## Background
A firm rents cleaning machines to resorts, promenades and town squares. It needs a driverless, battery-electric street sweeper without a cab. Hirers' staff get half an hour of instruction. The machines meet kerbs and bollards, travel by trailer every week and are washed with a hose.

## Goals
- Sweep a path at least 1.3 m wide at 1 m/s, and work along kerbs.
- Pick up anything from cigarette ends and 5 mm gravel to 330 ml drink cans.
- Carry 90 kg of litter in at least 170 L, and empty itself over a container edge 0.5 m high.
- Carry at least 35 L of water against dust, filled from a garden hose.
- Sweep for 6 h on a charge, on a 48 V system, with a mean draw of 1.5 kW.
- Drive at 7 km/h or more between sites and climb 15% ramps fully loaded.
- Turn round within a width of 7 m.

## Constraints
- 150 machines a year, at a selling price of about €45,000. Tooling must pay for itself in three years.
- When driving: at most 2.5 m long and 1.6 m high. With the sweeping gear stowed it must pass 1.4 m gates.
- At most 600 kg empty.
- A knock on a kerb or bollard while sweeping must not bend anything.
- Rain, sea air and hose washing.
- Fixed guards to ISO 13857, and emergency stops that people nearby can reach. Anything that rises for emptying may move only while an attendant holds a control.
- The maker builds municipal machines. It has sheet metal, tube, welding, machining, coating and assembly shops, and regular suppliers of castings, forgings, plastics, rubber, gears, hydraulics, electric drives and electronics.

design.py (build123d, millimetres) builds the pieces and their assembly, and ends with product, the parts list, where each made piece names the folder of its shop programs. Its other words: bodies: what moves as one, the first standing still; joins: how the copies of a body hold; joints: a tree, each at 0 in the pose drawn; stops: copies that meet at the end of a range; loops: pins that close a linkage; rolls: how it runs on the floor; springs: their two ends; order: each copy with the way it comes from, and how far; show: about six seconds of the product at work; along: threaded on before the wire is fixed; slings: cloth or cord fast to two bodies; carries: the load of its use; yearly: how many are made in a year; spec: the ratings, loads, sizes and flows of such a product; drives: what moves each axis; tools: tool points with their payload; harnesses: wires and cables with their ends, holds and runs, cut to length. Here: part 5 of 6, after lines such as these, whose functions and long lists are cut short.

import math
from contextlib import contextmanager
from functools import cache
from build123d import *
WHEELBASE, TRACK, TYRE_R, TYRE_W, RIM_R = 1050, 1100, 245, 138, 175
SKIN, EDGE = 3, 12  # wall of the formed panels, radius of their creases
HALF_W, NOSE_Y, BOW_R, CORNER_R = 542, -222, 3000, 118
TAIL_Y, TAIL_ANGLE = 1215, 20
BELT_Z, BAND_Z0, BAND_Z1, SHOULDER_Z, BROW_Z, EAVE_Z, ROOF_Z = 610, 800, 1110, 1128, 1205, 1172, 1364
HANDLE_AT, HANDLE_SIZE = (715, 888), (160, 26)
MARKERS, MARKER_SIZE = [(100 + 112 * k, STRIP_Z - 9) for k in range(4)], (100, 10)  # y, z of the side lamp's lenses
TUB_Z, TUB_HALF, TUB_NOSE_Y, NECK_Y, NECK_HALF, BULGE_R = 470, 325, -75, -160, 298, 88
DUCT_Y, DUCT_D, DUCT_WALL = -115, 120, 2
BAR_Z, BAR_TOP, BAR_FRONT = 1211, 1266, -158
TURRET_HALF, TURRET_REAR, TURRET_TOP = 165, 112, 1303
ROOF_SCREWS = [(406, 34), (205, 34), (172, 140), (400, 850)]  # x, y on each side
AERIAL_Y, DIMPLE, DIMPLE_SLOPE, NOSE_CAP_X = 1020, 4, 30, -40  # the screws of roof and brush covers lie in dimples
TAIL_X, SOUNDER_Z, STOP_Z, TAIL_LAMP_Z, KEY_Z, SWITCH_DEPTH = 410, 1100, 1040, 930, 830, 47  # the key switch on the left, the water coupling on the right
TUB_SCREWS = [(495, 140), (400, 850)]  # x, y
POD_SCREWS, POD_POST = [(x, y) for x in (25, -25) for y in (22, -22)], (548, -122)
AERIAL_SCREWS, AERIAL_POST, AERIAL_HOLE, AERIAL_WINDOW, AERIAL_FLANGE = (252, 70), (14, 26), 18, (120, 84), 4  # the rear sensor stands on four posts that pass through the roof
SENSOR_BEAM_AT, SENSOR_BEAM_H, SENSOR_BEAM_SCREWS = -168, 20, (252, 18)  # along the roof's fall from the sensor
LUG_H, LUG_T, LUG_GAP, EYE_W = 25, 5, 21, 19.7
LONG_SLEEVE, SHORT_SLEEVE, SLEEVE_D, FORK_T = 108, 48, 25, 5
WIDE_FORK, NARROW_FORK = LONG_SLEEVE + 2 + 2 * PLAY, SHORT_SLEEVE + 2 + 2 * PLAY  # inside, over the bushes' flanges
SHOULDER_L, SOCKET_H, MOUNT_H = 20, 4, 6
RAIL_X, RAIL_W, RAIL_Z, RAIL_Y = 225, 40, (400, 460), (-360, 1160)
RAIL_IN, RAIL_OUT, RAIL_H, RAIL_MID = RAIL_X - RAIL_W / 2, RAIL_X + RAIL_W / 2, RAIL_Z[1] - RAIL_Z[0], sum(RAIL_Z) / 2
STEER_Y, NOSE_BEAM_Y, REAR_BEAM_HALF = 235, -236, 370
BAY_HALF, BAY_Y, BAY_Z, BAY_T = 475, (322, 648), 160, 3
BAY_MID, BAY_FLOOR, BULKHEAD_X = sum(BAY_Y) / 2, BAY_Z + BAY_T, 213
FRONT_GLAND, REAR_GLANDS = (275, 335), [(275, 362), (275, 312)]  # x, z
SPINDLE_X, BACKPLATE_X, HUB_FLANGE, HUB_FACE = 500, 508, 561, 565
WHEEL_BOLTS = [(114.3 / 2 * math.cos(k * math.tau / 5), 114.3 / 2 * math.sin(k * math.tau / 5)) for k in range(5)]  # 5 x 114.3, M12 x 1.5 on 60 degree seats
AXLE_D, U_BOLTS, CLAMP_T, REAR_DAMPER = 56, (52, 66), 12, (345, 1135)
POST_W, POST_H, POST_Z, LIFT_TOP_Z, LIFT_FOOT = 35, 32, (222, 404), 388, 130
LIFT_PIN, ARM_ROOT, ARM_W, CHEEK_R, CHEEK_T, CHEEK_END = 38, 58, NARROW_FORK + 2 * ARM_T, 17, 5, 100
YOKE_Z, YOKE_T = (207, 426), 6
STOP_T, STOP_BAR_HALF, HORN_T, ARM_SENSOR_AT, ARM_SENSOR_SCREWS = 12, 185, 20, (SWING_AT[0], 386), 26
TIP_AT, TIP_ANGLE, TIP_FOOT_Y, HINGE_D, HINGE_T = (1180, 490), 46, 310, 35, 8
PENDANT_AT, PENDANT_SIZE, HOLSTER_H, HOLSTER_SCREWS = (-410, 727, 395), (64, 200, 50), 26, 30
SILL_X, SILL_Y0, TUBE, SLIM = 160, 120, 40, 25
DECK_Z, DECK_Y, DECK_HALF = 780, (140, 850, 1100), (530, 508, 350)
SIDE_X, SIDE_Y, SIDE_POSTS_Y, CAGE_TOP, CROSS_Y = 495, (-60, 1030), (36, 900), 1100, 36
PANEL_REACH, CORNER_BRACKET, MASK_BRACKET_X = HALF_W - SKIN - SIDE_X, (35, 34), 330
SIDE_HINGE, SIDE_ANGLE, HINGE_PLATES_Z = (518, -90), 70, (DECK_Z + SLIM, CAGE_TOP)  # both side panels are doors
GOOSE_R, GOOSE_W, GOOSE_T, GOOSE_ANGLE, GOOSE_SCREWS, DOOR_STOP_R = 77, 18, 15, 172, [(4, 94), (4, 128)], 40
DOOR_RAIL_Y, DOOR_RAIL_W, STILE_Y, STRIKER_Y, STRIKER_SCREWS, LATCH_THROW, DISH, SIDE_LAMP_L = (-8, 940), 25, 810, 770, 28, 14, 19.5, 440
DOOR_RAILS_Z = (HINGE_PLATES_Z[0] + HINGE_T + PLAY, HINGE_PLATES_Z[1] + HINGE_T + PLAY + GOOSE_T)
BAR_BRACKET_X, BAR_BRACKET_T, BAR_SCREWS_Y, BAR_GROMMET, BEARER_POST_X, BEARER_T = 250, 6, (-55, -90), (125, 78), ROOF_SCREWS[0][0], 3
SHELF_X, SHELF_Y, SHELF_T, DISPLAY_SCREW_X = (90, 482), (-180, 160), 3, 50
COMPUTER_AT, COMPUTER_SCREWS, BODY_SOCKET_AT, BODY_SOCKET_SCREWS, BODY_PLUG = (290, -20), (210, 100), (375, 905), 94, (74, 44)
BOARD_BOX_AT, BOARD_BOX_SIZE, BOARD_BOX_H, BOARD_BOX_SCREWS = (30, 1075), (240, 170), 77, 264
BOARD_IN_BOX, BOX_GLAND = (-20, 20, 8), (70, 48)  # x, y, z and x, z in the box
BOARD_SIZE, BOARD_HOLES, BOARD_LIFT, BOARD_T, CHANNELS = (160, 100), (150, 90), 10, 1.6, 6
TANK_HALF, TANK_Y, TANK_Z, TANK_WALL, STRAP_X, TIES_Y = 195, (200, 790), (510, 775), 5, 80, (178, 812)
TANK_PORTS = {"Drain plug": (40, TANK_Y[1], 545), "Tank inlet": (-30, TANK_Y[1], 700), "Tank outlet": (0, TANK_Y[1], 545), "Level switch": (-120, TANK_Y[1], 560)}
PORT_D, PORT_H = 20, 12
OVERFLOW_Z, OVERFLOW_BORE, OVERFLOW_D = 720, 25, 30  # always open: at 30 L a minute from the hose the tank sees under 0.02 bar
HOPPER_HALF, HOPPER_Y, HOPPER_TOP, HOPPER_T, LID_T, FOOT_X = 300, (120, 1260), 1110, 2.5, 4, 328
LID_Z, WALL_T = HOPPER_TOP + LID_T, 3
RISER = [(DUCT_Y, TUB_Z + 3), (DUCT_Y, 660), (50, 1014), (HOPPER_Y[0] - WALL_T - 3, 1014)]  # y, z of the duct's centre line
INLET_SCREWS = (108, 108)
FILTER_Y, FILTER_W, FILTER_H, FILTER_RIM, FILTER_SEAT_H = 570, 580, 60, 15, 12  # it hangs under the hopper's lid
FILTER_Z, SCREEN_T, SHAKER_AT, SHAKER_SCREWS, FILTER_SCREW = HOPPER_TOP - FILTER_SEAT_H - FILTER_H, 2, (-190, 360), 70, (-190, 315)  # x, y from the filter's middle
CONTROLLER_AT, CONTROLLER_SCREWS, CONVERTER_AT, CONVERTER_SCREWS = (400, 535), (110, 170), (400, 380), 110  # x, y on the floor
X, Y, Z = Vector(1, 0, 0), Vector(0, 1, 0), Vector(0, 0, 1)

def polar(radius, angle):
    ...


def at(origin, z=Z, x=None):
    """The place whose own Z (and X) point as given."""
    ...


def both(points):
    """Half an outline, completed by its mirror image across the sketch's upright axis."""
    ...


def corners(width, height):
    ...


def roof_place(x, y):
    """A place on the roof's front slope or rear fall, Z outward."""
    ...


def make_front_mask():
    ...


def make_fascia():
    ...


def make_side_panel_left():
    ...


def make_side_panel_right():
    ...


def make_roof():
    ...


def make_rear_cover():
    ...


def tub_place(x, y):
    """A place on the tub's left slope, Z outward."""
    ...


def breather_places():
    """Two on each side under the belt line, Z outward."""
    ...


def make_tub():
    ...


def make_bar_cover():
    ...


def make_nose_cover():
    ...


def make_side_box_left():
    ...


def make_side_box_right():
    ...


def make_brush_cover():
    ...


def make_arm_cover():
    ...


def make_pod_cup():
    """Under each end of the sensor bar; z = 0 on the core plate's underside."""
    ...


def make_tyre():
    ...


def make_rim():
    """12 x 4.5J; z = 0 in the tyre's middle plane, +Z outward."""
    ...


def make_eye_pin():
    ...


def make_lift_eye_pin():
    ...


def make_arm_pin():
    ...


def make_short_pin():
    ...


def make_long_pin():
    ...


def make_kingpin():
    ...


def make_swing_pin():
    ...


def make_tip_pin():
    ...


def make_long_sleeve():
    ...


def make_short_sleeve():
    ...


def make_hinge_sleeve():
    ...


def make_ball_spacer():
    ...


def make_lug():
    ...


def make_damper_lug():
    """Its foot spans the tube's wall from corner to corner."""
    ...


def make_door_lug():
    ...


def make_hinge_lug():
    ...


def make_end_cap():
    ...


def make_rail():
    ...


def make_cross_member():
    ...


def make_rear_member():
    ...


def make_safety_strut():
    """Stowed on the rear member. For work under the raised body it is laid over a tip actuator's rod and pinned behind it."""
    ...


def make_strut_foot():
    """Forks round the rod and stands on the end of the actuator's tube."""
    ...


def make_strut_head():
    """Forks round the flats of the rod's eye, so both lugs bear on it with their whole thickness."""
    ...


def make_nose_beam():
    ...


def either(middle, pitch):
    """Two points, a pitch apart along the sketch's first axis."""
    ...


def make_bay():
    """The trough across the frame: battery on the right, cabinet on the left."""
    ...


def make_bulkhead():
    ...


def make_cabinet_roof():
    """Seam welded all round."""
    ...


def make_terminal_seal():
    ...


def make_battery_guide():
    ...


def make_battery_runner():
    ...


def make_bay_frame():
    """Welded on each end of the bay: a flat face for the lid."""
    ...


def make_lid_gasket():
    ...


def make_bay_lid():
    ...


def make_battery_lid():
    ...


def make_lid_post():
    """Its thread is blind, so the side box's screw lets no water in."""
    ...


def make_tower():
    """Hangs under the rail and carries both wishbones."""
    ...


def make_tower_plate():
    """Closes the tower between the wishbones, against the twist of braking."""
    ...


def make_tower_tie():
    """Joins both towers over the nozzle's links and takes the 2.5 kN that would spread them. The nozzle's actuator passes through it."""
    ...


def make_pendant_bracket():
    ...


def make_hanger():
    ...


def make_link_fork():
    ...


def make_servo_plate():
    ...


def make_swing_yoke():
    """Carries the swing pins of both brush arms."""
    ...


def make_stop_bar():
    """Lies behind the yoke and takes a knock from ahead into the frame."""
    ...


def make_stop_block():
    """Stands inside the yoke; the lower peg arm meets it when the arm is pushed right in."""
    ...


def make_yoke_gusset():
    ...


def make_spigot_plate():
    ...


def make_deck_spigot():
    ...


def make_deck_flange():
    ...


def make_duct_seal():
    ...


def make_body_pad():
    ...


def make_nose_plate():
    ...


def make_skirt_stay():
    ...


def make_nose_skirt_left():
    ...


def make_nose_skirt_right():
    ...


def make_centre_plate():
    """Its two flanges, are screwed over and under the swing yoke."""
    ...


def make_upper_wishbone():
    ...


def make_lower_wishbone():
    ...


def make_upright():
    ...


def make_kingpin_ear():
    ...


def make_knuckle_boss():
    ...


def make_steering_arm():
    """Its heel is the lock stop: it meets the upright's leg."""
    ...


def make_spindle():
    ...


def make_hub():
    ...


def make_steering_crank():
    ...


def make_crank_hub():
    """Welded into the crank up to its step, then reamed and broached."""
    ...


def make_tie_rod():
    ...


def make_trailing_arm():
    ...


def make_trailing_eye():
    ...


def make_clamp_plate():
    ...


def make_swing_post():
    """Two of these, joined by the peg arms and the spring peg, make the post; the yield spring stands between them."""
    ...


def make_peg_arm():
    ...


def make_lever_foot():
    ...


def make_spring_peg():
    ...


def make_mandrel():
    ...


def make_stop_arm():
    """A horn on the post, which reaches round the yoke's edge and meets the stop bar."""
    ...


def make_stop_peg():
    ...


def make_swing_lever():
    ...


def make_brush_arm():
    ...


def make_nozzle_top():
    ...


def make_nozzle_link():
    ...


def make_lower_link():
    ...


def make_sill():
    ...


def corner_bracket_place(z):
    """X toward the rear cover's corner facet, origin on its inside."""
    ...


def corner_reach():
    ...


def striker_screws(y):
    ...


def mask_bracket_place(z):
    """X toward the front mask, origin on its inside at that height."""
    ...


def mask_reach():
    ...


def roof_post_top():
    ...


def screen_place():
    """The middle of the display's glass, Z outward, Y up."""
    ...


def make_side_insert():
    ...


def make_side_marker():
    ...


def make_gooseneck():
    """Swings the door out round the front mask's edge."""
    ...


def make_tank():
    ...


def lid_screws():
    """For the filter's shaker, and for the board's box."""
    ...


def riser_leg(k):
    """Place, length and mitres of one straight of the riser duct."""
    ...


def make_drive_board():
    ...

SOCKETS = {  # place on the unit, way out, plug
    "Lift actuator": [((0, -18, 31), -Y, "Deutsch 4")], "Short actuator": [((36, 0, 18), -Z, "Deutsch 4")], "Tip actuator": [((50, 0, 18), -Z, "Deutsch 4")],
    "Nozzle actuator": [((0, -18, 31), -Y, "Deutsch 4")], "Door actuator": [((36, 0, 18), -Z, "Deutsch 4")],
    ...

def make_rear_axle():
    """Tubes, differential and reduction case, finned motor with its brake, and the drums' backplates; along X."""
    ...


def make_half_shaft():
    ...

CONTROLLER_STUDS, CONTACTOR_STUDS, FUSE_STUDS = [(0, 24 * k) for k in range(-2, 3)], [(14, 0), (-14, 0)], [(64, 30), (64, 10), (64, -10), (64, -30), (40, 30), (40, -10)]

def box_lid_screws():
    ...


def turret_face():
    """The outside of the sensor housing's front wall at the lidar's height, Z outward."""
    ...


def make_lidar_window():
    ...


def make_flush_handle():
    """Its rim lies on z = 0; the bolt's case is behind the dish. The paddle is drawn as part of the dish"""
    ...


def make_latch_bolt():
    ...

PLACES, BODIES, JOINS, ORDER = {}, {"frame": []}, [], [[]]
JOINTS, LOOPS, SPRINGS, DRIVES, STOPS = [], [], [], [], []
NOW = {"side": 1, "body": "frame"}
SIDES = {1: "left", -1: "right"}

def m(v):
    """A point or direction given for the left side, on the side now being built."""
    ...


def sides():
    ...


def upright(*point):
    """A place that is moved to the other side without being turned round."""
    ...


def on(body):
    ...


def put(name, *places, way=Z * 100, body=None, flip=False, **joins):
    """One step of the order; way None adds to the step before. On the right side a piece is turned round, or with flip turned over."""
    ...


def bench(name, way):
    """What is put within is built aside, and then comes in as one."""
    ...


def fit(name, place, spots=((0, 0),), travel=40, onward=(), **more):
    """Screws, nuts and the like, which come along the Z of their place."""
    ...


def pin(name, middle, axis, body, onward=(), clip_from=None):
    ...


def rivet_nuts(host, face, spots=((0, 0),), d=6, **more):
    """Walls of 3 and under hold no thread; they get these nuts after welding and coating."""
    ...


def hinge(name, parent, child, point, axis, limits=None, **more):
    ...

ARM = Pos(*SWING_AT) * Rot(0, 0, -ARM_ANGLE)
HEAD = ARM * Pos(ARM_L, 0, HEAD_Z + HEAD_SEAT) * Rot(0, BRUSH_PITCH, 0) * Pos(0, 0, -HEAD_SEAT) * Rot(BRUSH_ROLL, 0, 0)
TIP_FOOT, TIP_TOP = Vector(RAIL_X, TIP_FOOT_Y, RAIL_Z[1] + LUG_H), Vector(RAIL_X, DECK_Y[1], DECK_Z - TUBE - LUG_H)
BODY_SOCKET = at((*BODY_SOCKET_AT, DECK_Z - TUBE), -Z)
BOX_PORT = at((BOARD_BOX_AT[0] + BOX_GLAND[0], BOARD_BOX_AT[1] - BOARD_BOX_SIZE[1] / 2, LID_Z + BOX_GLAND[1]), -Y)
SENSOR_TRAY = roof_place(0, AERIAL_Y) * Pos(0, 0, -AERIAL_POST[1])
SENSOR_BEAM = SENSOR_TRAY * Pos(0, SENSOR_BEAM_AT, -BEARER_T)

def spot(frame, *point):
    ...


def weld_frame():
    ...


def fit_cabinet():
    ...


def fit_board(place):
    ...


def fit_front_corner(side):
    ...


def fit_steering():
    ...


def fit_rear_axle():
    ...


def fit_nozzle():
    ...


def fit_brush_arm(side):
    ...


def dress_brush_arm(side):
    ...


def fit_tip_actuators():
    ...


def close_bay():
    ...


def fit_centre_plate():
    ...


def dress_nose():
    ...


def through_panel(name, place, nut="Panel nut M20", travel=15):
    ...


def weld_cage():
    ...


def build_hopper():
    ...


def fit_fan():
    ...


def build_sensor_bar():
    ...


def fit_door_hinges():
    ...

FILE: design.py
def hang_side_door(side):
    face, handle = HALF_W - SKIN, at((HALF_W, *HANDLE_AT), X, Y)
    screws = [[at((SIDE_HINGE[0] + u, SIDE_HINGE[1] + v, z), way) for u, v in GOOSE_SCREWS] for z, way in zip(DOOR_RAILS_Z, (Z, -Z))]
    with bench(door := on(f"{side} side door"), X * 200):
        rails = put("Door rail", *(at((face, sum(DOOR_RAIL_Y) / 2, z), way) for z, way in zip(DOOR_RAILS_Z, (-Z, Z))))
        stile = put("Door stile", at((face, STILE_Y, sum(DOOR_RAILS_Z) / 2), -Y, Z), way=-X * 60, flip=True, weld=rails)
        for rail, places in zip(rails, screws):
            for place in places:
                rivet_nuts(rail, place)
        panel = put(f"Side panel {side}", upright(0, 0, 0), way=X * 200, glue=[*rails, stile])
        insert = put("Side insert", at((HALF_W + SKIN / 2, 0, 0), X, Y), way=X * 40, flip=True, glue=panel)
        fit("Side marker", at((HALF_W + SKIN, 0, 0), X, Y), MARKERS, glue=insert)
        case = fit("Flush handle", handle, travel=60, glue=panel)
        catch = put("Latch bolt", handle, way=None, body=(latch := f"{side} latch"))
    for place in (*screws[0], *screws[1]):
        fit("Cap screw M6x25", place * Pos(0, 0, GOOSE_T), travel=70, onward=[Y * (100 - place.position.Y), -X * 70, Z * 600])
    on("body")
    with bench(f"{side} striker", [Y * 13, Z * 26, -X * 70, Z * 600]):
        striker = put("Striker", at((SIDE_X + (SLIM + LUG_T) / 2, STRIKER_Y, 0), X, Y), flip=True)
        pad = fit("Body pad", at((SIDE_X + SLIM / 2 + LUG_T, STRIKER_Y + 8, HANDLE_AT[1]), X, Z), glue=striker)
    for y, z in striker_screws(STRIKER_Y):
        fit("Cap screw M6x30", at((SIDE_X - SLIM / 2, y, z), -X), onward=[Z * 600])
    hinge(door, "body", door, (*SIDE_HINGE, CAGE_TOP), -Z, (0, SIDE_ANGLE), after={latch: LATCH_THROW}, holds_by=[catch, striker])
    JOINTS.append({"name": latch, "type": "slide", "on": door, "moves": latch, "at": m(handle.position), "axis": m(-Y), "range": [0, LATCH_THROW], "holds_by": "hand"})
    STOPS.append({"joint": door, "at": 0, "between": [case, pad]})


def fit_body_ends():
    fit_door_hinges()
    with bench("display", -Y * 250):
        put("Display bracket", Pos())
        fit("Display", screen_place())
        fit("Cap screw M4x8", screen_place() * Pos(0, 0, -38) * Rot(180, 0, 0), corners(100, 100))
    fit("Cap screw M6x16", Pos(0, CROSS_Y, CAGE_TOP + SLIM + 3), both([(DISPLAY_SCREW_X, 0)]))
    stays = [("Panel bracket", mask_bracket_place(DECK_Z + SHELF_T), PANEL_REACH), ("Mask stay", mask_bracket_place(CAGE_TOP + SLIM), mask_reach())]
    with bench("front mask", -Y * 300):
        mask = put("Front mask", Pos())
        put("Lamp strip", Pos(), way=-Y * 60, glue=put("Fascia", Pos(), way=-Y * 250, glue=mask))
        for _ in sides():
            for name, place, _ in stays:
                put(name, place, way=Y * 250, glue=mask)
    stays += [("Corner bracket", corner_bracket_place(z), corner_reach()) for z in (DECK_Z + SLIM, CAGE_TOP)]
    with bench("rear cover", Y * 350):
        cover = put("Rear cover", Pos())
        for _ in sides():
            put("Corner bracket", *(place for _, place, _ in stays[2:]), way=-Y * 150, glue=cover)
            through_panel("Stop button", at((TAIL_X, TAIL_Y, STOP_Z), Y), "Panel nut M22", 50)
            through_panel("Tail lamp", at((TAIL_X, TAIL_Y, TAIL_LAMP_Z), Y))
        through_panel("Key switch", at((TAIL_X, TAIL_Y, KEY_Z), Y), "Panel nut M22", 50)
        through_panel("Water coupling", at((-TAIL_X, TAIL_Y, KEY_Z), Y))
        through_panel("Sounder", at((TAIL_X, TAIL_Y, SOUNDER_Z), Y))
    for _ in sides():
        for name, place, length in stays:
            fit("Cap screw M6x16", place * Pos(-length, 0, 3), travel=100 if place.position.Z < CAGE_TOP else 20, onward=[-X * 50 if name == "Corner bracket" else X * 130 + Y * (160 if place.position.Z < CAGE_TOP else 100), Z * 600])
    with bench("sensor bar", [Z * 3, -Y * 350]):
        build_sensor_bar()
    fit("Cap screw M6x12", Pos(0, 0, BAR_Z), both([(BAR_BRACKET_X, y) for y in BAR_SCREWS_Y]))


def close_body():
    for side in sides():
        hang_side_door(side)
    lid = Pos(*BOARD_BOX_AT, LID_Z + BOARD_BOX_H)
    put("Board box lid", lid, body=on("body"))
    fit("Cap screw M4x8", lid * Pos(0, 0, WALL_T), box_lid_screws())
    with bench("bar cover", Z * 120):
        cover = put("Bar cover", Pos())
        put("Lidar window", turret_face() * Pos(0, 0, -SKIN), way=[Y * 30, -Z * 120], glue=cover)
        through_panel("Satellite antenna", Pos(0, 0, TURRET_TOP))
    fit("Panel screw", Pos(0, 0, BAR_TOP + 4), both([POD_POST]))
    with bench("sensor bearer", Z * 120):
        fit("Sensor post", SENSOR_TRAY, corners(*AERIAL_SCREWS), weld=put("Sensor bearer", SENSOR_TRAY))
    fit("Cap screw M6x16", SENSOR_BEAM * Pos(0, 0, BEARER_T), corners(*SENSOR_BEAM_SCREWS))
    with bench("roof", Z * 250):
        put("Roof seal", Pos(), way=-Z * 150, glue=put("Roof", Pos()))
    fit("Rear sensor", roof_place(0, AERIAL_Y), travel=60)
    fit("Button screw M6x16", roof_place(0, AERIAL_Y) * Pos(0, 0, AERIAL_FLANGE), corners(*AERIAL_SCREWS))
    for x, y in ROOF_SCREWS:
        fit("Panel screw", roof_place(0, y) * Pos(0, 0, -DIMPLE), either((0, 0), 2 * x))


def fit_body():
    with bench(on("body"), Z * 400):
        weld_cage()
        with bench("tank", Z * 900):
            tank = put("Tank", Pos())
            for name, point in TANK_PORTS.items():
                port = at(point, Y if point[1] == TANK_Y[1] else -Y)
                fit("Tank boss", port, weld=tank)
                fit(name, port * Pos(0, 0, PORT_H))
            overflow = at((0, TANK_Y[0], OVERFLOW_Z), -Y, -Z)
            boss = fit("Overflow boss", overflow, weld=tank)
        fit("Tank breather", overflow * Pos(0, 0, 3), travel=120, press=boss)
        put("Tank strap", *(Pos(s * STRAP_X, 0) for s in SIDES), way=Z * 400)
        fit("Cap screw M6x16", Pos(0, 0, TANK_Z[0] + 2), both([(STRAP_X, y) for y in TIES_Y]))
        with bench("hopper", Y * 1200):
            build_hopper()
        fit("Cap screw M6x16", Pos(0, 0, DECK_Z + LID_T), both([(FOOT_X, y) for y in DECK_Y]))
        fit_fan()
        inlet = at((0, HOPPER_Y[0] - WALL_T, RISER[-1][1]), -Y)
        with bench("riser", -Y * 400):
            last = put("Riser flange", Pos(0, DUCT_Y, TUB_Z))
            for k, name in enumerate(("Riser foot", "Riser", "Riser head")):
                last = fit(name, riser_leg(k)[0], weld=last)
            put("Inlet flange", inlet, way=Y * 40, weld=last)
        for _ in sides():
            fit("Cap screw M6x16", inlet * Pos(0, 0, 3), [(INLET_SCREWS[0] / 2, s * INLET_SCREWS[1] / 2) for s in SIDES], 20, [X * 60, -Y * 400])
        put("Computer", Pos(*COMPUTER_AT, DECK_Z + SHELF_T), way=-Y * 300)
        fit("Cap screw M5x12", Pos(*COMPUTER_AT, DECK_Z + SHELF_T + 3), corners(*COMPUTER_SCREWS))
        put("Board box", Pos(*BOARD_BOX_AT, LID_Z))
        fit("Filter shaker", Pos(0, FILTER_Y, LID_Z), [SHAKER_AT])
        fit("Cap screw M6x16", Pos(0, 0, LID_Z + 3), lid_screws())
        through_panel("Box gland", BOX_PORT)
        fit_board(Pos(*BOARD_BOX_AT, LID_Z) * Pos(*BOARD_IN_BOX))
        fit("Body socket", BODY_SOCKET * Pos(0, 0, LUG_T))
        fit("Cap screw M5x8", BODY_SOCKET * Pos(0, 0, LUG_T + 3), either((0, 0), BODY_SOCKET_SCREWS))
        with bench("tub", -Z * 200):
            put("Tub", Pos())
            for place in breather_places():
                through_panel("Breather", place, "Jam nut M10")
        for k, _ in enumerate(sides(), 1):
            for screw in TUB_SCREWS:
                fit("Panel screw", tub_place(*screw))
            fit("Side lamp", at((SIDE_X + SLIM / 2, (MARKERS[0][0] + MARKERS[-1][0]) / 2, MARKERS[0][1]), X, Y), glue=f"Side rail-{2 * k}")
    for _ in sides():
        pin("Tip pin", Vector(SILL_X, *TIP_AT), -X, "frame")
        pin("Eye pin", TIP_TOP, X, "body", [-Z * 385, -Y * 100, -Z * 80, X * 500])


def fit_wheel(name, y):
    place = at((TRACK / 2, y, TYRE_R), X, Z)
    put("Rim", place, way=X * 200, body=on(name))
    put("Tyre", place, way=None)
    fit("Wheel bolt", place * Pos(0, 0, HUB_FACE - TRACK / 2 + 14), WHEEL_BOLTS, 60)
    fit("Hub cap", place * Pos(0, 0, HUB_FACE - TRACK / 2 + 30), snap=f"Rim-{len(PLACES['Rim'])}")


# ======== Wiring and hoses
# Rails: BAT, 51.2 V from the pack (125 A fuse), 105 A with everything at its rating; it feeds the converter. 48V is BAT behind the contactor, 98 A.
# 24V comes from the converter, 25 A, which the key switch turns on; braking while both brushes and the nozzle lift takes 18 A.
# The pack's isolator makes all of them dead, and its SB175 plug comes off without a tool. Every branch has its fuse in the distribution box.
#   traction motor, its encoder and its brake: traction controller, 50 A from 48V, fuse 80 A; Motor loom
#   steering servo 8 A (fuse 10), brush motors 3.7 A each (7.5): own CAN drivers on 48V; tip actuators 4 A each (7.5): the same on TIP48; Front loom
#   fan 32 A at 4500 rpm (40): own CAN driver on 48V; Main loom and Body loom, which part at the body's plug
#   swing, lift and nozzle actuators with their potentiometers: Drive board-1 (10), outputs 1 to 5; Front loom. Water pump: output 6; Main loom
#   side lamps, filter shaker, tail lamps, lamp strip, level switch: Drive board-2 (10); door actuators 2 A each (5): own CAN drivers on DOORS; Body loom
#   brake unit 4 A (7.5) and computer 5 A (7.5): 24V and CAN. Lidars, kerb camera, both satellite antennas, mobile aerial, display and sounder hang on the computer
#   key switch, safety relay and CAN hub (1 each); the hub feeds the nose sensor and the arm sensors
#   charging socket 25 A (40): dead until the charger's plug bridges the pilot pair, which closes the charge relay and blocks the drives
# CAN, 250 kbit/s: each of the hub's 16 ports is a line of its own, with 120 ohm in the hub and in the last unit, so a short silences only that line.
# Ethernet: 100BASE-TX with PoE on screened quads. The kerb camera's screen goes on through the coupler and a screened module of the body's plug.
# Stop: two channels, in series through both buttons on the tail and the pendant's on the chassis, to the safety relay, which the computer's watchdog also trips
#   and the key switch resets, if the contactor's mirror contact has closed. It feeds the contactor's coil and, by SAFE, the box's relay for Drive board-1
#   and SAFE24; without 48V the motor's spring brake falls in, while computer, brake unit, lamps and sounder stay on.
# Tipping: the attendant stands aside with the pendant. Its key and enabling switch close HOLD1-2 and HOLD3-4, and only for so long the tip relay passes
#   48V on to TIP48 and SAFE24 to DOORS. Let go or squeezed through, it leaves the four actuators dead on their self-locking screws, whatever CAN says.
#   RAISE and LOWER tell the computer the way and start the sounder. The robot drives only if both tip actuators last read shut.
HARNESSES, USED_PINS = [], {}
COLOURS = ("red", "black", "white", "blue", "yellow", "green", "orange", "grey")


@contextmanager
def harness(name):
    HARNESSES.append({"name": name, "ends": {}, "holds": {}, "runs": [], "wires": [], "cables": []})
    yield
    HARNESSES[-1]["after"] = ORDER[-1][-1]["put"][-1]


def xyz(vector):
    return [round(c, 4) + 0.0 for c in vector]


def end(copy, place, by, **more):
    """place: in the piece's own coordinates, Z the way out."""
    name = f"{copy} X{len(USED_PINS) + 1}"
    HARNESSES[-1]["ends"][name] = {"on": copy, "by": by, "place": place, **more}
    USED_PINS[name] = 0
    return name


def place_ends():
    for entry in (entry for loom in HARNESSES for entry in loom["ends"].values() if "place" in entry):
        piece, k = entry["on"].rsplit("-", 1)
        mouth = Plane(PLACES[piece][int(k) - 1] * entry.pop("place"))
        entry.update({"at": xyz(mouth.origin), "out": xyz(mouth.z_dir)} | ({} if "exit" in entry else {"row": xyz(mouth.x_dir)}))


def plug(copy, k=0, **more):
    point, way, by = SOCKETS[copy.rsplit("-", 1)[0]][k]
    return end(copy, at(point, way) * Pos(0, 0, SOCKET_H), by, **more, **({"keyed": "numbered sleeves"} if "Fit" in by else {}))


def header(board, ref):
    name = f"Board {board} {ref}"
    HARNESSES[-1]["ends"][name] = {"board": f"Drive board-{board}", "ref": ref, "keyed": "numbered sleeves", "fitted_in_place": True}
    USED_PINS[name] = 0
    return name


def body_connector(way, other):
    """One half of the pair between chassis and body."""
    name = "Body connector"
    HARNESSES[-1]["ends"][name] = {"on": "Body socket-1", "by": "heavy-duty 32", "place": at(Z * 10, way), "amps": 70, "mates": f"{other}.{name}"}
    USED_PINS[name] = 0
    return name


def hold(point, along, **how):
    """Without a tie or a gland it is a loose breakout."""
    name = f"h{len(HARNESSES[-1]['holds']) + 1}"
    HARNESSES[-1]["holds"][name] = {"at": xyz(m(point)), "along": xyz(m(Vector(along).normalized())), **how}
    return name


def mount(host, point, normal, along, bundle, onward=()):
    """Bonds a tie mount to a face, and ties a bundle of that diameter to it."""
    body = next(name for name, members in BODIES.items() if host in members)
    return hold(Vector(point) + normal * (MOUNT_H + bundle / 2), along, tie=fit("Tie mount", at(point, normal, along), travel=10, onward=onward, body=body, glue=host))


def run(*via, cover="braid"):
    """Ends and holds in turn, with the points between them where the fitter leads the bundle."""
    loom, stops = HARNESSES[-1], []
    lengths = CUT_LENGTHS.get(loom["name"], [])[sum(isinstance(v, int) for r in loom["runs"] for v in r["via"]):]
    for v in via[:-1]:
        stops += [v, lengths.pop(0) if lengths else 0] if isinstance(v, str) else [xyz(m(v))]
    loom["runs"].append({"via": [*stops, via[-1]], **({"cover": cover} if cover else {})})
    return via[-1]


def next_pin(name):
    USED_PINS[name] += 1
    return str(USED_PINS[name])


def wires(a, b, nets, mm2, amps):
    size = mm2 if isinstance(mm2, str) else f"{mm2} mm2 flex"
    for net, colour in zip(nets.split(), COLOURS):
        HARNESSES[-1]["wires"].append([net, f"{a}.{next_pin(a)}", f"{b}.{next_pin(b)}", f"{size} {'black' if net == 'GND' else colour}", amps])


def cable(a, b, kind, d, nets=""):
    cores = [[net, next_pin(a), next_pin(b), colour, 0.1] for net, colour in zip(nets.split(), COLOURS[4:])]
    HARNESSES[-1]["cables"].append({"kind": kind, "d": d, "from": a, "to": b, **({"cores": cores} if cores else {})})


def pair(a, b, nets="CANH CANL"):
    cable(a, b, "2x0.34 twisted pair robot cable", 3, nets)


def ethernet(a, b):
    """In the order of the pins of an M8 D-coded plug, IEC 61076-2-114."""
    cable(a, b, "4x0.14 screened Cat5e star quad robot cable", 4, "TXP RXP TXN RXN")


def bus_sensor(hub, sensor):
    cable(hub, sensor, "4x0.14 screened twisted pair cable", 4, "+24V CANH GND CANL")


def bus_node(source, node, rail, mm2, amps, hub=None, relay=None):
    """Supply and CAN; the plus comes through the relay, and the pair from the hub, if they are given."""
    wires(relay or source, node, rail, mm2, amps)
    wires(source, node, "GND", mm2, amps)
    pair(hub or source, node)


def channel_wires(output, load, k, position=True):
    wires(output, load, f"M{k}A M{k}B" + f" POS{k} GND" * position, 0.5, 1.5)


def wire_cabinet():
    stud = lambda copy, spot, top, d, angle: end(copy, at((*spot, top), polar(1, angle), Z), f"ring M{d}")
    box = lambda k: stud("Fuse box-1", FUSE_STUDS[k], 34, 6, (60, 0, 0, 0, 90, -90)[k])
    switch = lambda k: stud("Contactor-1", CONTACTOR_STUDS[k], 52, 8, -90)
    drive = lambda k: stud("Traction controller-1", CONTROLLER_STUDS[k], 50, 6, 180)
    with harness("Battery lead"):
        pack = plug("Battery-1", 1)
        fork = run(pack, (308, 546, 344), hold((320, 525, 315), (-0.3, -1, -0.6)), cover=None)
        wires(pack, run(fork, (280, 506, 302), box(0), cover=None), "BAT", "25 mm2 silicone", 105)
        wires(pack, run(fork, (285, 472, 305), box(4), cover=None), "GND", "25 mm2 silicone", 105)
    for name, net, mm2, amps, (first, i), (second, j), *via in (
            ("Contactor in", "BAT", 25, 98, (box, 1), (switch, 1), (266, 532, 248)), ("Contactor out", "+48V", 25, 98, (switch, 0), (box, 2), (282, 562, 248), (272, 528, 218)),
            ("Traction plus", "+48V", 16, 50, (box, 3), (drive, 1), (280, 525, 190), (340, 514, 208)), ("Traction minus", "GND", 16, 50, (box, 5), (drive, 0), (278, 467, 178), (340, 484, 205))):
        with harness(name):
            a = first(i)
            wires(a, run(a, *via, second(j), cover=None), net, f"{mm2} mm2 silicone", amps)
    with harness("Cabinet loom"):
        source, floor = plug("Fuse box-1", 2), mount("Bay-1", (305, 430, BAY_FLOOR), Z, Y, 13)
        run(source, (290, 385, 190), floor, cover=None)
        converter = run(floor, (320, 390, 215), (380, 380, 256), plug("Converter-1"), cover=None)
        wires(source, converter, "BAT BAT GND GND", 1.3, 5)
        wires(source, converter, "+24V +24V +24V GND GND GND", 1.3, 6)
        wires(source, converter, "KEY", 0.5, 0.1)
        tipper = run(floor, (325, 400, 240), (385, 412, 278), plug("Tip relay-1", 2), cover="tape")
        wires(source, tipper, "+48V +48V SAFE24 GND", 1, 4)
        hub = run(floor, (328, 405, 232), (392, 428, 280), (400, 420, 345), plug("CAN hub-1", 2), cover="tape")
        wires(source, hub, "+24V GND", 0.5, 0.5)
        bus_node(source, run(floor, (335, 410, 225), (420, 450, 270), plug("Traction controller-1"), cover=None), "+24V", 0.5, 1, hub)
        wires(source, run(floor, (300, 395, 250), (285, 460, 305), header(1, "J1"), cover=None), "+24V GND", "AWG16 silicone", 8)
        pair(hub, run(floor, (310, 370, 230), (285, 356, 295), header(1, "J8"), cover=None))
        relay = run(floor, (305, 520, 178), (295, 555, 205), plug("Safety relay-1"), cover=None)
        wires(source, relay, "+24V GND SAFE", 0.5, 0.5)
        wires(relay, run(relay, (292, 560, 245), plug("Contactor-1"), cover=None), "COIL GND MIRROR1 MIRROR2", 0.5, 0.3)
        pair(hub, run(floor, (345, 475, 240), (352, 505, 345), (305, 544, 372), plug("Battery-1"), cover=None))
    with harness("Motor loom"):
        gland, fork = hold((REAR_GLANDS[1][0], BAY_Y[1] + 10, REAR_GLANDS[1][1]), Y, by="Motor gland-1"), hold((335, 580, 300), (-1, 0.2, 0.2))
        motor = end("Rear axle-1", at((130, -150, 84), X), "lead", pitch=6.5)
        run(fork, (290, 598, 310), gland, cover=None)
        run(gland, (272, 800, 312), (225, 885, 325), motor)
        for k, phase in enumerate("UVW", 2):
            wires(run(fork, (358, CONTROLLER_AT[1] + CONTROLLER_STUDS[k][1], 245), drive(k), cover=None), motor, phase, "AWG8 silicone", 45)
        wires(run(fork, (410, 590, 285), plug("Traction controller-1", 1, fitted_in_place=True), cover=None), motor, "+5V GND SIN COS BRAKE BRAKE0 TEMP", 0.5, 0.5)


def wire_brush_arm(k, member, source, hub, pump, outputs):
    out, across, axis = Plane(ARM).x_dir, Plane(ARM).y_dir, Plane(HEAD).z_dir
    post = mount(f"Stop arm-{k}", spot(ARM, 24, 49, POST_Z[0] + HORN_T), Z, out - across * 0.15, 8, [X * 700])
    side = ARM_W / 2
    ties = [hold(spot(ARM, CHEEK_END + 8, side + 4, 251.5), out, tie=f"Brush arm-{k}"), mount(f"Brush arm-{k}", spot(ARM, 215, side, 241), across, out, 8)]
    head = mount(f"Head plate-{k}", spot(HEAD, -100, 46, 0), axis, Plane(HEAD).x_dir, 7)
    run(member, (130, -110, 360), (132, -185, 295), (140, -240, 258), post, spot(ARM, 44, side + 13, 255), spot(ARM, ARM_ROOT + 4, side + 5, 254), *ties, head)
    channel_wires(outputs[k + 1], run(post, spot(ARM, 46, 12, 274), spot(ARM, 48, -45, 292), spot(ARM, 57, -70, 340), plug(f"Lift actuator-{k}")), k + 2)
    bus_node(source, run(head, plug(f"Brush motor-{k}", exit=xyz(m(-Plane(HEAD).x_dir))), cover=None), "+48V", 0.75, 3.7, hub)
    jet = end(f"Spray jet-{k}", at((-5, 0, 20), -X), "fitting")
    cable(pump, run(head, *(spot(HEAD, *p) for p in ((-62, 25, 25), (-52, -25, 30), (-10, -56, 28), (60, -36, 20))), jet, cover=None), "PU hose", 4)

def wire_front():
    under = RAIL_Z[0]
    with harness("Front loom"):
        gland, fork = hold((FRONT_GLAND[0], BAY_Y[0] - 10, FRONT_GLAND[1]), Y, by="Gland-1"), hold((278, 362, FRONT_GLAND[1]), Y)
        source = run(fork, (305, 410, 310), (300, 395, 255), plug("Fuse box-1", fitted_in_place=True), cover=None)
        outputs = [run(fork, (275, 385 + 14 * k, 362), header(1, f"J{k + 2}"), cover=None) for k in range(5)]
        hub = run(fork, (305, 398, 345), (348, 394, 365), plug("CAN hub-1", fitted_in_place=True), cover=None)
        tipper = run(fork, (305, 405, 328), (350, 404, 316), plug("Tip relay-1", fitted_in_place=True), cover=None)
        coupler = run(fork, (290, 405, 372), plug("Ethernet coupler-1", fitted_in_place=True), cover=None)
        trunk, split_point = mount("Cross member-2", (160, STEER_Y, under), -Z, X, 19), hold((95, 190, 385), (-1, -1.5, 0))
        run(fork, gland, cover=None)
        run(gland, (258, 248, 322), (205, 235, 365), trunk, split_point)  # it dips before the gland, so water drips off
        lips = [mount("Bay-1", (185, y, under), Z, Y, 7) for y in (BAY_Y[0] + 17, BAY_Y[1] - 17)]
        run(trunk, (195, 265, 388), *lips)
        valves = [run(lips[1], (175, BAY_Y[1] + z + 8, 395), end("Water pump-1", at((-24, 28, z), Y), "fitting"), cover=None) for z in (26, 44)]
        for k, _ in enumerate(sides(), 1):
            member, rail = mount("Cross member-1", (130, 0, under), -Z, Y, 13, [Y * 170, -Z * 380]), mount(f"Rail-{k}", (RAIL_IN, 130, RAIL_MID), -X, Y, 6)
            run(split_point, *([(110, 80, 387)] if k == 1 else [(0, 145, 385), (115, 80, 387)]), member)
            bus_node(source, run(member, (150, 70, 400), rail, (195, 205, 475), plug(f"Tip actuator-{k}")), "TIP48", 1, 4, hub, tipper)
            channel_wires(outputs[k - 1], run(member, (138, -60, 405), plug(f"Short actuator-{k}")), k)
            wire_brush_arm(k, member, source, hub, valves[k - 1], outputs)
            beam = mount("Nose beam-1", (160, NOSE_BEAM_Y, under - TUBE), -Z, Y, 4)
            bus_sensor(hub, run(member, (150, -130, 365), beam, (160, -275, 372), end(f"Arm sensor-{k}", at((20, 0, 11), X), "lead", pitch=1.2), cover=None))
        bus_node(source, run(member, (-140, 90, 360), plug("Steering servo-1")), "+48V", 1.3, 8, hub)
        channel_wires(outputs[4], run(member, (-118, 45, 368), (-85, 22, 346), plug("Nozzle actuator-1")), 5)
        beam = mount("Nose beam-1", (-20, NOSE_BEAM_Y, under - TUBE), -Z, Y, 7, [-Y * 170, X * 700])
        nose = run(member, (-105, -130, 368), (-50, -198, 350), beam, (-8, -290, 355), (0, -330, 400), mount("Centre plate-1", (0, -358, YOKE_Z[1]), -Z, Y, 7, [-Z * 66, -Y * 48, X * 700]))
        ethernet(coupler, run(nose, plug("Nose camera-1"), cover=None))
        bus_sensor(hub, run(nose, (-10, -388, 428), (-60, -397, 442), plug("Nose sensor-1"), cover=None))


def plumb_brakes():
    under = RAIL_Z[0]
    port = lambda y: end("Brake unit-1", Pos(28, y, 64), "fitting")
    with harness("Front brake hoses"):
        holds = [*(mount("Bay-1", (-170, y, under), Z, Y, 14) for y in (BAY_Y[1] - 17, BAY_Y[0] + 17)), mount("Rail-2", (-RAIL_X, 200, under), -Z, Y, 14)]
        ports = [run(holds[0], (-160, 720 + 25 * k, 395), (-135, 765 + 25 * k, 340), port(-22 * k), cover=None) for k in (0, 1)]
        run(*holds[:2], (-180, 290, 395), (-208, 250, 386), holds[2], cover=None)
        for k, _ in enumerate(sides(), 1):
            tower = mount(f"Tower-{k}", (232, WIDE_FORK / 2 + FORK_T, 372), Y, X, 7)
            cylinder = end(f"Brake backplate-{k}", at((62, 6 * NOW["side"], BACKPLATE_X - 6), Y * NOW["side"]), "fitting")
            run(holds[-1], *([(-190, 130, 372), (0, 95, 362)] if k == 1 else [(200, 140, 380), (175, 95, 376)]), tower, (340, 72, 362), (435, 50, 335), (485, 55, 310), cylinder, cover=None)
            cable(ports[k - 1], cylinder, "brake hose", 7)
    with harness("Rear brake hose"):
        start = port(22)
        cable(start, run(start, (-85, 800, 360), (5, 980, 375), end("Rear axle-1", Pos(20, 0, AXLE_D / 2), "fitting"), cover=None), "brake hose", 7)


def wire_body():
    post_y, sill_z = roof_post_top().Y + SLIM / 2, TUB_Z + TUBE
    wall = lambda y, bundle: mount("Hopper trough-1", (HOPPER_HALF, y, 975), X, Y, bundle)
    terminals = lambda copy: end(copy, at((0, 0, -SWITCH_DEPTH), -Z), "ferrule", pitch=4)
    with harness("Main loom"):
        gland, fork = hold((REAR_GLANDS[0][0], BAY_Y[1] + 10, REAR_GLANDS[0][1]), Y, by="Main gland-1"), hold((375, 420, 300), (-0.4, -0.3, -1))
        roof = mount("Cabinet roof-1", (400, 500, RAIL_Z[0]), -Z, Y, 23, [-Z * 20, X * 200])
        rails = [mount("Rail-1", (RAIL_OUT, y, RAIL_MID), X, Y, 23) for y in (800, 980)]
        sill = mount("Sill-1", (SILL_X, 980, sill_z), Z, Y, 18, [-X * 70, Y * 500])
        body = body_connector(Z, "Body loom")
        run(fork, roof, cover=None)
        run(roof, (375, 560, 382), (300, 590, 372), gland, cover="ties")
        run(gland, *rails, (255, 1070, 440), (212, 1110, 482), (200, 1060, 520), sill, (185, 915, 535), (320, 900, 565), body)
        source, fan_feed, charge = (run(fork, (320, y, z), plug("Fuse box-1", k, fitted_in_place=True), cover=None) for k, y, z in ((1, 385, 232), (3, 425, 235), (4, 432, 208)))
        relay = run(roof, (395, 565, 335), (320, 605, 235), plug("Safety relay-1", 1, fitted_in_place=True))
        hub = run(roof, (425, 420, 376), plug("CAN hub-1", 1, fitted_in_place=True), cover=None)
        tipper = run(roof, (425, 445, 350), (425, 408, 316), plug("Tip relay-1", 1, fitted_in_place=True), cover=None)
        coupler = run(gland, (278, 595, 384), plug("Ethernet coupler-1", 1, fitted_in_place=True, keyed="D-coded"), cover=None)
        units = run(rails[0], (255, 850, 400), (225, 830, 375), hold((170, 790, 365), X))
        channel_wires(run(roof, (350, 465, 380), header(1, "J7"), cover=None), run(units, (125, 775, 325), plug("Water pump-1")), 6, False)
        bus_node(source, run(units, (-30, 785, 335), plug("Brake unit-1")), "+24V", 1, 4, hub)
        lead = end("Pendant-1", at((-PENDANT_SIZE[0] / 2 - 20, 0, 14), -X), "lead", pitch=1.6)
        pendant = run(units, (60, 815, 394), mount("Rail-2", (-RAIL_X, 825, RAIL_Z[0]), -Z, X, 7), (-380, 825, 393), lead)
        run(rails[1], (260, 1060, 415), (245, 1120, 385), (195, 1170, 386), tail := mount("Rear member-1", (120, RAIL_Y[1] + RAIL_W / 2, RAIL_Z[0]), -Z, X, 11))
        socket = run(tail, (45, 1205, 365), end("Charging socket-1", at((0, -25, 12), -Y), "lead", pitch=6.5))
        wires(charge, socket, "CHARGE GND", "AWG8 silicone", 25)
        wires(source, socket, "PILOT1 PILOT2", 0.25, 0.1)
        wires(fan_feed, body, "+48V GND", "AWG8 silicone", 32)
        pair(hub, body)
        for rail, mm2, amps, through in (("+24V", 1.3, 3, None), ("DOORS", 0.75, 4, tipper), ("+24V", 1.3, 5, None)):  # board, door actuators, computer
            bus_node(source, body, rail, mm2, amps, hub, through)
        ethernet(coupler, body)
        wires(source, body, "BAT KEY", 0.25, 0.1)
        wires(relay, body, "RESET1 RESET2 WATCH1 WATCH2", 0.25, 0.1)
        wires(pendant, body, "RAISE LOWER", 0.25, 0.1)
        wires(tipper, pendant, "HOLD1 HOLD2 HOLD3 HOLD4", 0.25, 0.1)
        for a, b, nets in ((relay, body, "STOP1 STOP2"), (body, pendant, "STOP5 STOP6"), (pendant, relay, "STOP7 STOP8")):
            wires(a, b, nets, 0.5, 0.1)
    with harness("Body loom"):
        source = body_connector(-Z, "Main loom")
        posts = [mount("Roof post-1", (ROOF_SCREWS[-1][0], post_y, z), Y, Z, 18) for z in (890, 1080)]
        deck = [mount("Hopper lid-1", (x, 880, LID_Z), Z, X, bundle) for x, bundle in ((230, 16), (0, 9), (-230, 9))]
        run(source, *posts, (360, 876, 1150), *deck)
        fan = run(deck[0], (150, 878, 1165), (100, 845, 1208), hold((30, 730, 1290), (-0.4, -1, 0.6)))
        wires(source, run(fan, plug("Fan motor-1"), cover=None), "+48V GND", "AWG8 silicone", 32)
        pair(source, run(fan, plug("Fan motor-1", 1), cover=None))
        port = run(deck[0], (125, 900, 1152), hold(BOX_PORT.position - Y * 10, Y, by="Box gland-1"))
        wires(source, run(port, (88, 1045, 1174), header(2, "J1"), cover=None), "+24V GND", 1.3, 3)
        pair(source, run(port, (60, 1030, 1168), (-30, 1050, 1174), header(2, "J8"), cover=None))
        outputs = [run(port, (90 - 6 * k, 1040, 1172), (70 - 20 * k, 1100, 1176), header(2, f"J{7 - k}"), cover=None) for k in range(CHANNELS)][::-1]
        buttons, doors, tails = [], [], []
        for k, _ in enumerate(sides(), 1):
            tails.append(tail := run(*((posts[1], (365, 885, 1105), (320, 900, 1010)) if k == 1 else (deck[2], (310, 885, 1110), (312, 900, 1010))), wall(970, 9)))
            buttons.append(run(tail, (385, 1045, 1005), terminals(f"Stop button-{k}")))
            channel_wires(outputs[k + 1], run(tail, (385, 1045, 955), plug(f"Tail lamp-{k}")), k + 2, False)
            doors.append(run(tail, (326, 1015, 935), (336, 1050, 912), plug(f"Door actuator-{k}")))
            rail, lamp = mount(f"Side rail-{2 * k}", (SIDE_X, 720, CAGE_TOP - SLIM), -Z, Y, 4), 1 if k == 1 else CHANNELS
            start = (posts[1], (440, 870, 1030), (480, 800, 1058)) if k == 1 else (deck[2], (320, 855, 1122), (400, 800, 1085), (470, 775, 1064))
            channel_wires(outputs[lamp - 1], run(*start, rail, (514, 620, 1068), plug(f"Side lamp-{k}")), lamp, False)
        bus_node(source, doors[0], "DOORS", 0.75, 4)
        USED_PINS[doors[0]] = 0  # the second actuator is chained from the pins of the first
        bus_node(*doors, "DOORS", 0.75, 2)
        shaker = run(deck[1], (-65, 912, 1138), plug("Filter shaker-1"))
        channel_wires(outputs[1], shaker, 2, False)
        under = [mount("Middle beam-1", (x, DECK_Y[1] + TUBE / 2, DECK_Z - TUBE / 2), Y, X, 4, [Y * 40, -Z * 205, -X * x, Y * 500]) for x in (270, -70)]
        wires(outputs[5], run(posts[0], (345, 882, 815), (315, 882, 765), *under, (-120, 895, 680), (-120, 890, 585), plug("Level switch-1")), "POS6 GND", 0.25, 0.1)
        front = run(posts[0], (385, 880, 950), (335, 850, 975), wall(760, 12), wall(460, 12), wall(160, 12))
        bus_node(source, run(front, (340, 60, 955), plug("Computer-1"), cover=None), "+24V", 1.3, 5)
        ethernet(source, run(front, (270, 55, 950), plug("Computer-1", 7), cover=None))
        key, signals = run(tails[0], (385, 1035, 915), terminals("Key switch-1")), run(front, (240, 60, 955), plug("Computer-1", 8, keyed="pins, where the rear sensor's has sockets"))
        wires(source, key, "BAT KEY RESET1 RESET2", 0.25, 0.1)
        wires(source, signals, "WATCH1 WATCH2 RAISE LOWER", 0.25, 0.1)
        wires(signals, run(tails[0], (370, 1040, 1050), plug("Sounder-1")), "SOUND GND", 0.25, 0.1)
        for a, b, nets in ((source, buttons[0], "STOP1 STOP2"), (*buttons, "STOP3 STOP4"), (buttons[1], source, "STOP5 STOP6")):
            wires(a, b, nets, 0.5, 0.1)
        cable(run(front, (302, 60, 955), plug("Computer-1", 1), cover=None), run(deck[0], (165, 925, 1185), (110, 1010, 1220), plug("Rear sensor-1", exit=[1, 0, 0]), cover=None), "Cat6 hybrid cable", 5)
        for k in (0, 1):  # second satellite antenna, mobile aerial
            aerial = run(deck[0], (155 - 10 * k, 915 - 10 * k, 1195), (95, 990 - 20 * k, 1232), plug("Rear sensor-1", 1 + k, exit=[1, 0, 0], keyed="coloured sleeves"), cover=None)
            cable(run(front, (355, 70 - 25 * k, 945 + 15 * k), plug("Computer-1", 9 + k, keyed="coloured sleeves"), cover=None), aerial, "coax", 3)
        channel_wires(outputs[4], run(front, (260, 20, 1010), (205, -100, 1078), plug("Lamp strip-1")), 5, False)
    with harness("Water feed"):
        tank = end("Tank outlet-1", Pos(0, 0, 16), "fitting")
        sill, rail = mount("Sill-1", (SILL_X - TUBE / 2, 980, sill_z - 12), -X, Y, 8), mount("Rail-1", (RAIL_IN, 980, RAIL_Z[0] + 14), -X, Y, 8)
        pump = end("Water pump-1", at((18, 28, 36), Y), "fitting")
        cable(tank, run(tank, (60, 895, 525), sill, (120, 1070, 500), (155, 1115, 450), (192, 1065, 412), rail, (160, 780, 420), (102, 700, 385), pump, cover=None), "PU hose", 8)
    with harness("Water fill"):
        coupling, floor = end("Water coupling-1", at((0, 0, -12), -Z), "fitting"), mount("Hopper trough-1", (-220, 990, DECK_Z), -Z, X, 12, [-Z * 215, Y * 500])
        cable(coupling, run(coupling, (-405, 1070, 805), (-340, 1000, 768), floor, (-60, 940, 725), end("Tank inlet-1", Pos(0, 0, 16), "fitting"), cover=None), "PU hose", 12)
    with harness("Display cable"):
        start = plug("Computer-1", 2)
        cable(start, run(start, (195, -75, 920), (135, -105, 905), plug("Display-1"), cover=None), "USB cable", 4)
    with harness("Sensor cables"):
        low, high = hold((270, -40, 1000), (-1, 0.8, 1.5)), hold((100, 45, 1268), (-0.6, -0.8, 0))
        run(low, (160, 52, 1060), mount("Cross tube-1", (135, CROSS_Y + SLIM / 2, CAGE_TOP + SLIM / 2), Y, Z, 10, [Z * 20, Y * 140, Z * 600]), (*BAR_GROMMET, BROW_Z), (120, 72, 1250), high)
        starts = [run(low, plug("Computer-1", k), cover=None) for k in range(3, 7)]
        sensors = [run(high, plug("Lidar-1"), cover=None)]
        for k, _ in enumerate(sides(), 1):
            wing = [mount("Bar core-1", (x, y, BAR_Z), Z, X, 4) for x, y in ((200, -115), (470, -98))]
            sensors.append(run(high, *([] if k == 1 else [(0, 30, 1235)]), (110, -50, 1235), *wing, plug(f"Dome sensor-{k}", exit=xyz(m((-0.6, 0.8, 0)))), cover=None))
        for start, sensor in zip(starts, sensors):
            ethernet(start, sensor)
        cable(starts[3], run(high, plug("Satellite antenna-1", exit=[1, 0, 0]), cover=None), "coax", 3)


def lay_out():
    weld_frame()
    fit_cabinet()
    for side in sides():
        fit_front_corner(side)
    fit_steering()
    fit_rear_axle()
    for side in sides():
        fit_brush_arm(side)
    fit_nozzle()
    fit_tip_actuators()
    fit_centre_plate()
    wire_cabinet()
    wire_front()
    plumb_brakes()
    for side in sides():
        dress_brush_arm(side)
    dress_nose()
    fit_body()
    fit_body_ends()
    wire_body()
    close_body()
    close_bay()
    for side in sides():
        fit_wheel(f"{side} front wheel", 0)
        fit_wheel(f"{side} rear wheel", WHEELBASE)
    place_ends()


def copies(name, piece):
    return [place * piece for place in PLACES[name]]


CUT_LENGTHS = {  # free length of each stretch, in the order of the runs
    "Battery lead": [73, 102, 130],
    "Contactor in": [78],
    "Contactor out": [125],
    "Traction plus": [170],
    "Traction minus": [175],
    "Cabinet loom": [110, 200, 215, 305, 240, 240, 215, 190, 90, 335],
    "Motor loom": [120, 355, 125, 115, 110, 150],
    "Front loom": [175, 85, 95, 105, 115, 130, 145, 140, 115, 52, 200, 90, 135, 305, 150, 170, 205, 195, 200, 145, 375, 98, 112, 140, 210, 100, 290, 250, 80, 335, 195, 200, 145, 375, 98, 112, 140, 210, 100, 290, 250, 80, 225, 155, 285, 160, 64, 255],
    "Front brake hoses": [265, 325, 305, 165, 530, 345, 195, 345],
    "Rear brake hose": [460],
    "Main loom": [135, 235, 170, 190, 345, 350, 165, 145, 170, 300, 150, 160, 120, 190, 185, 120, 295, 420, 235, 320, 155],
    "Body loom": [120, 200, 230, 240, 240, 335, 125, 115, 210, 105, 210, 170, 180, 190, 205, 220, 235, 255, 250, 250, 155, 250, 210, 285, 255, 255, 155, 350, 210, 155, 210, 355, 260, 240, 310, 310, 200, 200, 295, 230, 285, 180, 330, 325, 205, 315, 245, 355],
    "Water feed": [230, 350, 395],
    "Water fill": [380, 325],
    "Display cable": [180],
    "Sensor cables": [230, 190, 125, 130, 140, 175, 95, 230, 280, 110, 375, 280, 110, 115],
}
lay_out()

RED, SILVER, GREY, DARK, BLACK, GLOSS = "#c0281e paint", "#c3c7cd paint", "#6b7079 paint", "#33383e paint", "#1d1f22 paint", "#0c0c0e plastic"
ZINC, ALU, RUBBER, PLASTIC = "zinc steel", "aluminium", "black rubber", "black plastic"
WHEEL = "alloy wheel 12 x 4.5J, 5 x 114.3, with tubeless tyre 135/70R12"
AXLE = "electric drive axle: brushless motor 48 V 2 kW with encoder and spring brake, 25:1 gearbox, differential, 160 drum brakes"
SERVO = "steering servo motor 48 V 400 W with absolute encoder, CAN driver and 100:1 right-angle gearbox"
BRUSH_MOTOR = "brushless planetary gear motor 48 V 150 W, 20:1, 8 N m, Hall sensors, CAN driver, IP66"
FAN_MOTOR = "flat brushless motor 48 V 1.4 kW, 4500 rpm, CAN driver"
LIFT_ACTUATOR = "electric linear actuator 24 V, 750 N, 13 mm/s, stroke 30, 151 closed, IP66, end switches, potentiometer, slotted rod eye, eyes turned 90 degrees"
NOZZLE_ACTUATOR = "electric linear actuator 24 V, 750 N, 13 mm/s, stroke 60, 212 closed, IP66, end switches, potentiometer, slotted rod eye, eyes turned 90 degrees"
SHORT_ACTUATOR = "electric linear actuator 24 V, 1200 N, 9 mm/s, stroke 50, 155 closed, IP66, end switches, potentiometer"
DOOR_ACTUATOR = "electric linear actuator 24 V, 750 N, 15 mm/s, stroke 80, 209 closed, IP66, end switches, CAN driver that keeps a pair in step"
TIP_ACTUATOR = "electric linear actuator 48 V, 4000 N, 21 mm/s, stroke 310, safety nut, end switches, absolute position, CAN driver that keeps a pair in step"
COIL_OVER = "coil-over damper 240 with bump stop; spring 80 N/mm, 180 free and 154 fitted, on an adjustable seat"
REAR_COIL_OVER = "coil-over damper 240 with bump stop; spring 16 N/mm, 196 free and 154 fitted, on an adjustable seat"
HOSE = "wire-reinforced polyurethane suction hose with moulded cuffs, bore 120"
CASTOR = "outdoor swivel castor with sealed bearings, rubber wheel 100 x 32"
LATCH = "flush lockable paddle latch 170 x 36 with sprung slam bolt"
BOARD_BOX = "flanged polycarbonate box 240 x 170 x 80, IP67, with brass inserts"


def made(folder, material, finish):
    return {"folder": folder, "material": material, "finish": finish}


def unit(name, material, finish, grams, threads=None, **more):
    return {"bought": name, "material": material, "finish": finish, "grams": grams, **({"threads": threads} if threads else {}), **more}


def thread(d, pitch, start, end, spots=((0, 0),), male=False):
    return [{"male": male, "d": d, "pitch": pitch, "from": [x, y, start], "to": [x, y, end]} for x, y in spots]


STUD = thread(20, 1.5, 0, -12, male=True)

# 1500 W, or 6.1 h on 90% of 10.24 kWh. Full fan and brushes are for wet leaves and blockages; all the time they would take 2550 W and last 3.6 h.
FAN_RPM, FAN_TOP_RPM, BRUSH_RPM, BRUSH_TOP_RPM, USABLE_WH = 3400, 4500, 100, 150, 0.9 * 51.2 * 200
SWEEPING_WATTS = {"fan": 1640 * (FAN_RPM / FAN_TOP_RPM) ** 3, "brushes": 380 * BRUSH_RPM / BRUSH_TOP_RPM, "travel": 300, "computer and sensors": 120, "steering, pump, lamps and losses": 110}
MEAN_WATTS = round(sum(SWEEPING_WATTS.values()), -2)

if __name__ == "__main__":
    assembly = Compound(children=[
        *copies("Tyre", make_tyre()),  # Tyre
        *copies("Rim", make_rim()),  # Rim
        *copies("Half shaft", make_half_shaft()),  # Half shaft
        *copies("Rear axle", make_rear_axle()),  # Rear axle
        *copies("Trailing arm", make_trailing_arm()),  # Trailing arm
        *copies("Short pin", make_short_pin()),  # Short pin
        *copies("Rail", make_rail()),  # Rail
        *copies("Tip pin", make_tip_pin()),  # Tip pin
        *copies("Sill", make_sill()),  # Sill
        *copies("Gooseneck", make_gooseneck()),  # Gooseneck
        *copies("Flush handle", make_flush_handle()),  # Flush handle
        *copies("Latch bolt", make_latch_bolt()),  # Latch bolt
        *copies("Hub", make_hub()),  # Hub
        *copies("Spindle", make_spindle()),  # Spindle
        *copies("Kingpin", make_kingpin()),  # Kingpin
        *copies("Upright", make_upright()),  # Upright
        *copies("Long pin", make_long_pin()),  # Long pin
        *copies("Upper wishbone", make_upper_wishbone()),  # Upper wishbone
        *copies("Lower wishbone", make_lower_wishbone()),  # Lower wishbone
        *copies("Nozzle link", make_nozzle_link()),  # Nozzle link
        *copies("Lower link", make_lower_link()),  # Lower link
        *copies("Nozzle top", make_nozzle_top()),  # Nozzle top
        *copies("Swing pin", make_swing_pin()),  # Swing pin
        *copies("Swing lever", make_swing_lever()),  # Swing lever
        *copies("Swing post", make_swing_post()),  # Swing post
        *copies("Mandrel", make_mandrel()),  # Mandrel
        *copies("Arm pin", make_arm_pin()),  # Arm pin
        *copies("Brush arm", make_brush_arm()),  # Brush arm
        *copies("Front mask", make_front_mask()),  # Front mask
        *copies("Fascia", make_fascia()),  # Fascia
        *copies("Side panel left", make_side_panel_left()),  # Side panel left
        *copies("Side panel right", make_side_panel_right()),  # Side panel right
        *copies("Roof", make_roof()),  # Roof
        *copies("Rear cover", make_rear_cover()),  # Rear cover
        *copies("Tub", make_tub()),  # Tub
        *copies("Bar cover", make_bar_cover()),  # Bar cover
        *copies("Nose cover", make_nose_cover()),  # Nose cover
        *copies("Side box left", make_side_box_left()),  # Side box left
        *copies("Side box right", make_side_box_right()),  # Side box right
        *copies("Brush cover", make_brush_cover()),  # Brush cover
        *copies("Arm cover", make_arm_cover()),  # Arm cover
        *copies("Pod cup", make_pod_cup()),  # Pod cup
        *copies("Side insert", make_side_insert()),  # Side insert
        *copies("Side marker", make_side_marker()),  # Side marker
        *copies("Lidar window", make_lidar_window()),  # Lidar window
        *copies("Tank", make_tank()),  # Tank
        *copies("Drive board", make_drive_board()),  # Drive board
        *copies("Eye pin", make_eye_pin()),  # Eye pin
        *copies("Lift eye pin", make_lift_eye_pin()),  # Lift eye pin
        *copies("Long sleeve", make_long_sleeve()),  # Long sleeve
        *copies("Short sleeve", make_short_sleeve()),  # Short sleeve
        *copies("Hinge sleeve", make_hinge_sleeve()),  # Hinge sleeve
        *copies("Ball spacer", make_ball_spacer()),  # Ball spacer
        *copies("Lug", make_lug()),  # Lug
        *copies("Damper lug", make_damper_lug()),  # Damper lug
        *copies("Door lug", make_door_lug()),  # Door lug
        *copies("Hinge lug", make_hinge_lug()),  # Hinge lug
        *copies("End cap", make_end_cap()),  # End cap
        *copies("Cross member", make_cross_member()),  # Cross member
        *copies("Rear member", make_rear_member()),  # Rear member
        *copies("Safety strut", make_safety_strut()),  # Safety strut
        *copies("Strut foot", make_strut_foot()),  # Strut foot
        *copies("Strut head", make_strut_head()),  # Strut head
        *copies("Nose beam", make_nose_beam()),  # Nose beam
        *copies("Bay", make_bay()),  # Bay
        *copies("Bulkhead", make_bulkhead()),  # Bulkhead
        *copies("Cabinet roof", make_cabinet_roof()),  # Cabinet roof
        *copies("Battery runner", make_battery_runner()),  # Battery runner
        *copies("Battery guide", make_battery_guide()),  # Battery guide
        *copies("Bay lid", make_bay_lid()),  # Bay lid
        *copies("Battery lid", make_battery_lid()),  # Battery lid
        *copies("Bay frame", make_bay_frame()),  # Bay frame
        *copies("Lid post", make_lid_post()),  # Lid post
        *copies("Lid gasket", make_lid_gasket()),  # Lid gasket
        *copies("Terminal seal", make_terminal_seal()),  # Terminal seal
        *copies("Tower", make_tower()),  # Tower
        *copies("Tower plate", make_tower_plate()),  # Tower plate
        *copies("Tower tie", make_tower_tie()),  # Tower tie
        *copies("Hanger", make_hanger()),  # Hanger
        *copies("Pendant bracket", make_pendant_bracket()),  # Pendant bracket
        *copies("Link fork", make_link_fork()),  # Link fork
        *copies("Servo plate", make_servo_plate()),  # Servo plate
        *copies("Swing yoke", make_swing_yoke()),  # Swing yoke
        *copies("Yoke gusset", make_yoke_gusset()),  # Yoke gusset
        *copies("Stop bar", make_stop_bar()),  # Stop bar
        *copies("Stop block", make_stop_block()),  # Stop block
        *copies("Spigot plate", make_spigot_plate()),  # Spigot plate
        *copies("Deck spigot", make_deck_spigot()),  # Deck spigot
        *copies("Deck flange", make_deck_flange()),  # Deck flange
        *copies("Duct seal", make_duct_seal()),  # Duct seal
        *copies("Body pad", make_body_pad()),  # Body pad
        *copies("Nose plate", make_nose_plate()),  # Nose plate
        *copies("Skirt stay", make_skirt_stay()),  # Skirt stay
        *copies("Nose skirt left", make_nose_skirt_left()),  # Nose skirt left
        *copies("Nose skirt right", make_nose_skirt_right()),  # Nose skirt right
        *copies("Centre plate", make_centre_plate()),  # Centre plate
        *copies("Kingpin ear", make_kingpin_ear()),  # Kingpin ear
        *copies("Knuckle boss", make_knuckle_boss()),  # Knuckle boss
        *copies("Steering arm", make_steering_arm()),  # Steering arm
        *copies("Steering crank", make_steering_crank()),  # Steering crank
        *copies("Crank hub", make_crank_hub()),  # Crank hub
        *copies("Tie rod", make_tie_rod()),  # Tie rod
        *copies("Trailing eye", make_trailing_eye()),  # Trailing eye
        *copies("Clamp plate", make_clamp_plate()),  # Clamp plate
        *copies("Stop arm", make_stop_arm()),  # Stop arm
        *copies("Stop peg", make_stop_peg()),  # Stop peg
        *copies("Spring peg", make_spring_peg()),  # Spring peg
        *copies("Peg arm", make_peg_arm()),  # Peg arm
        *copies("Lever foot", make_lever_foot()),  # Lever foot
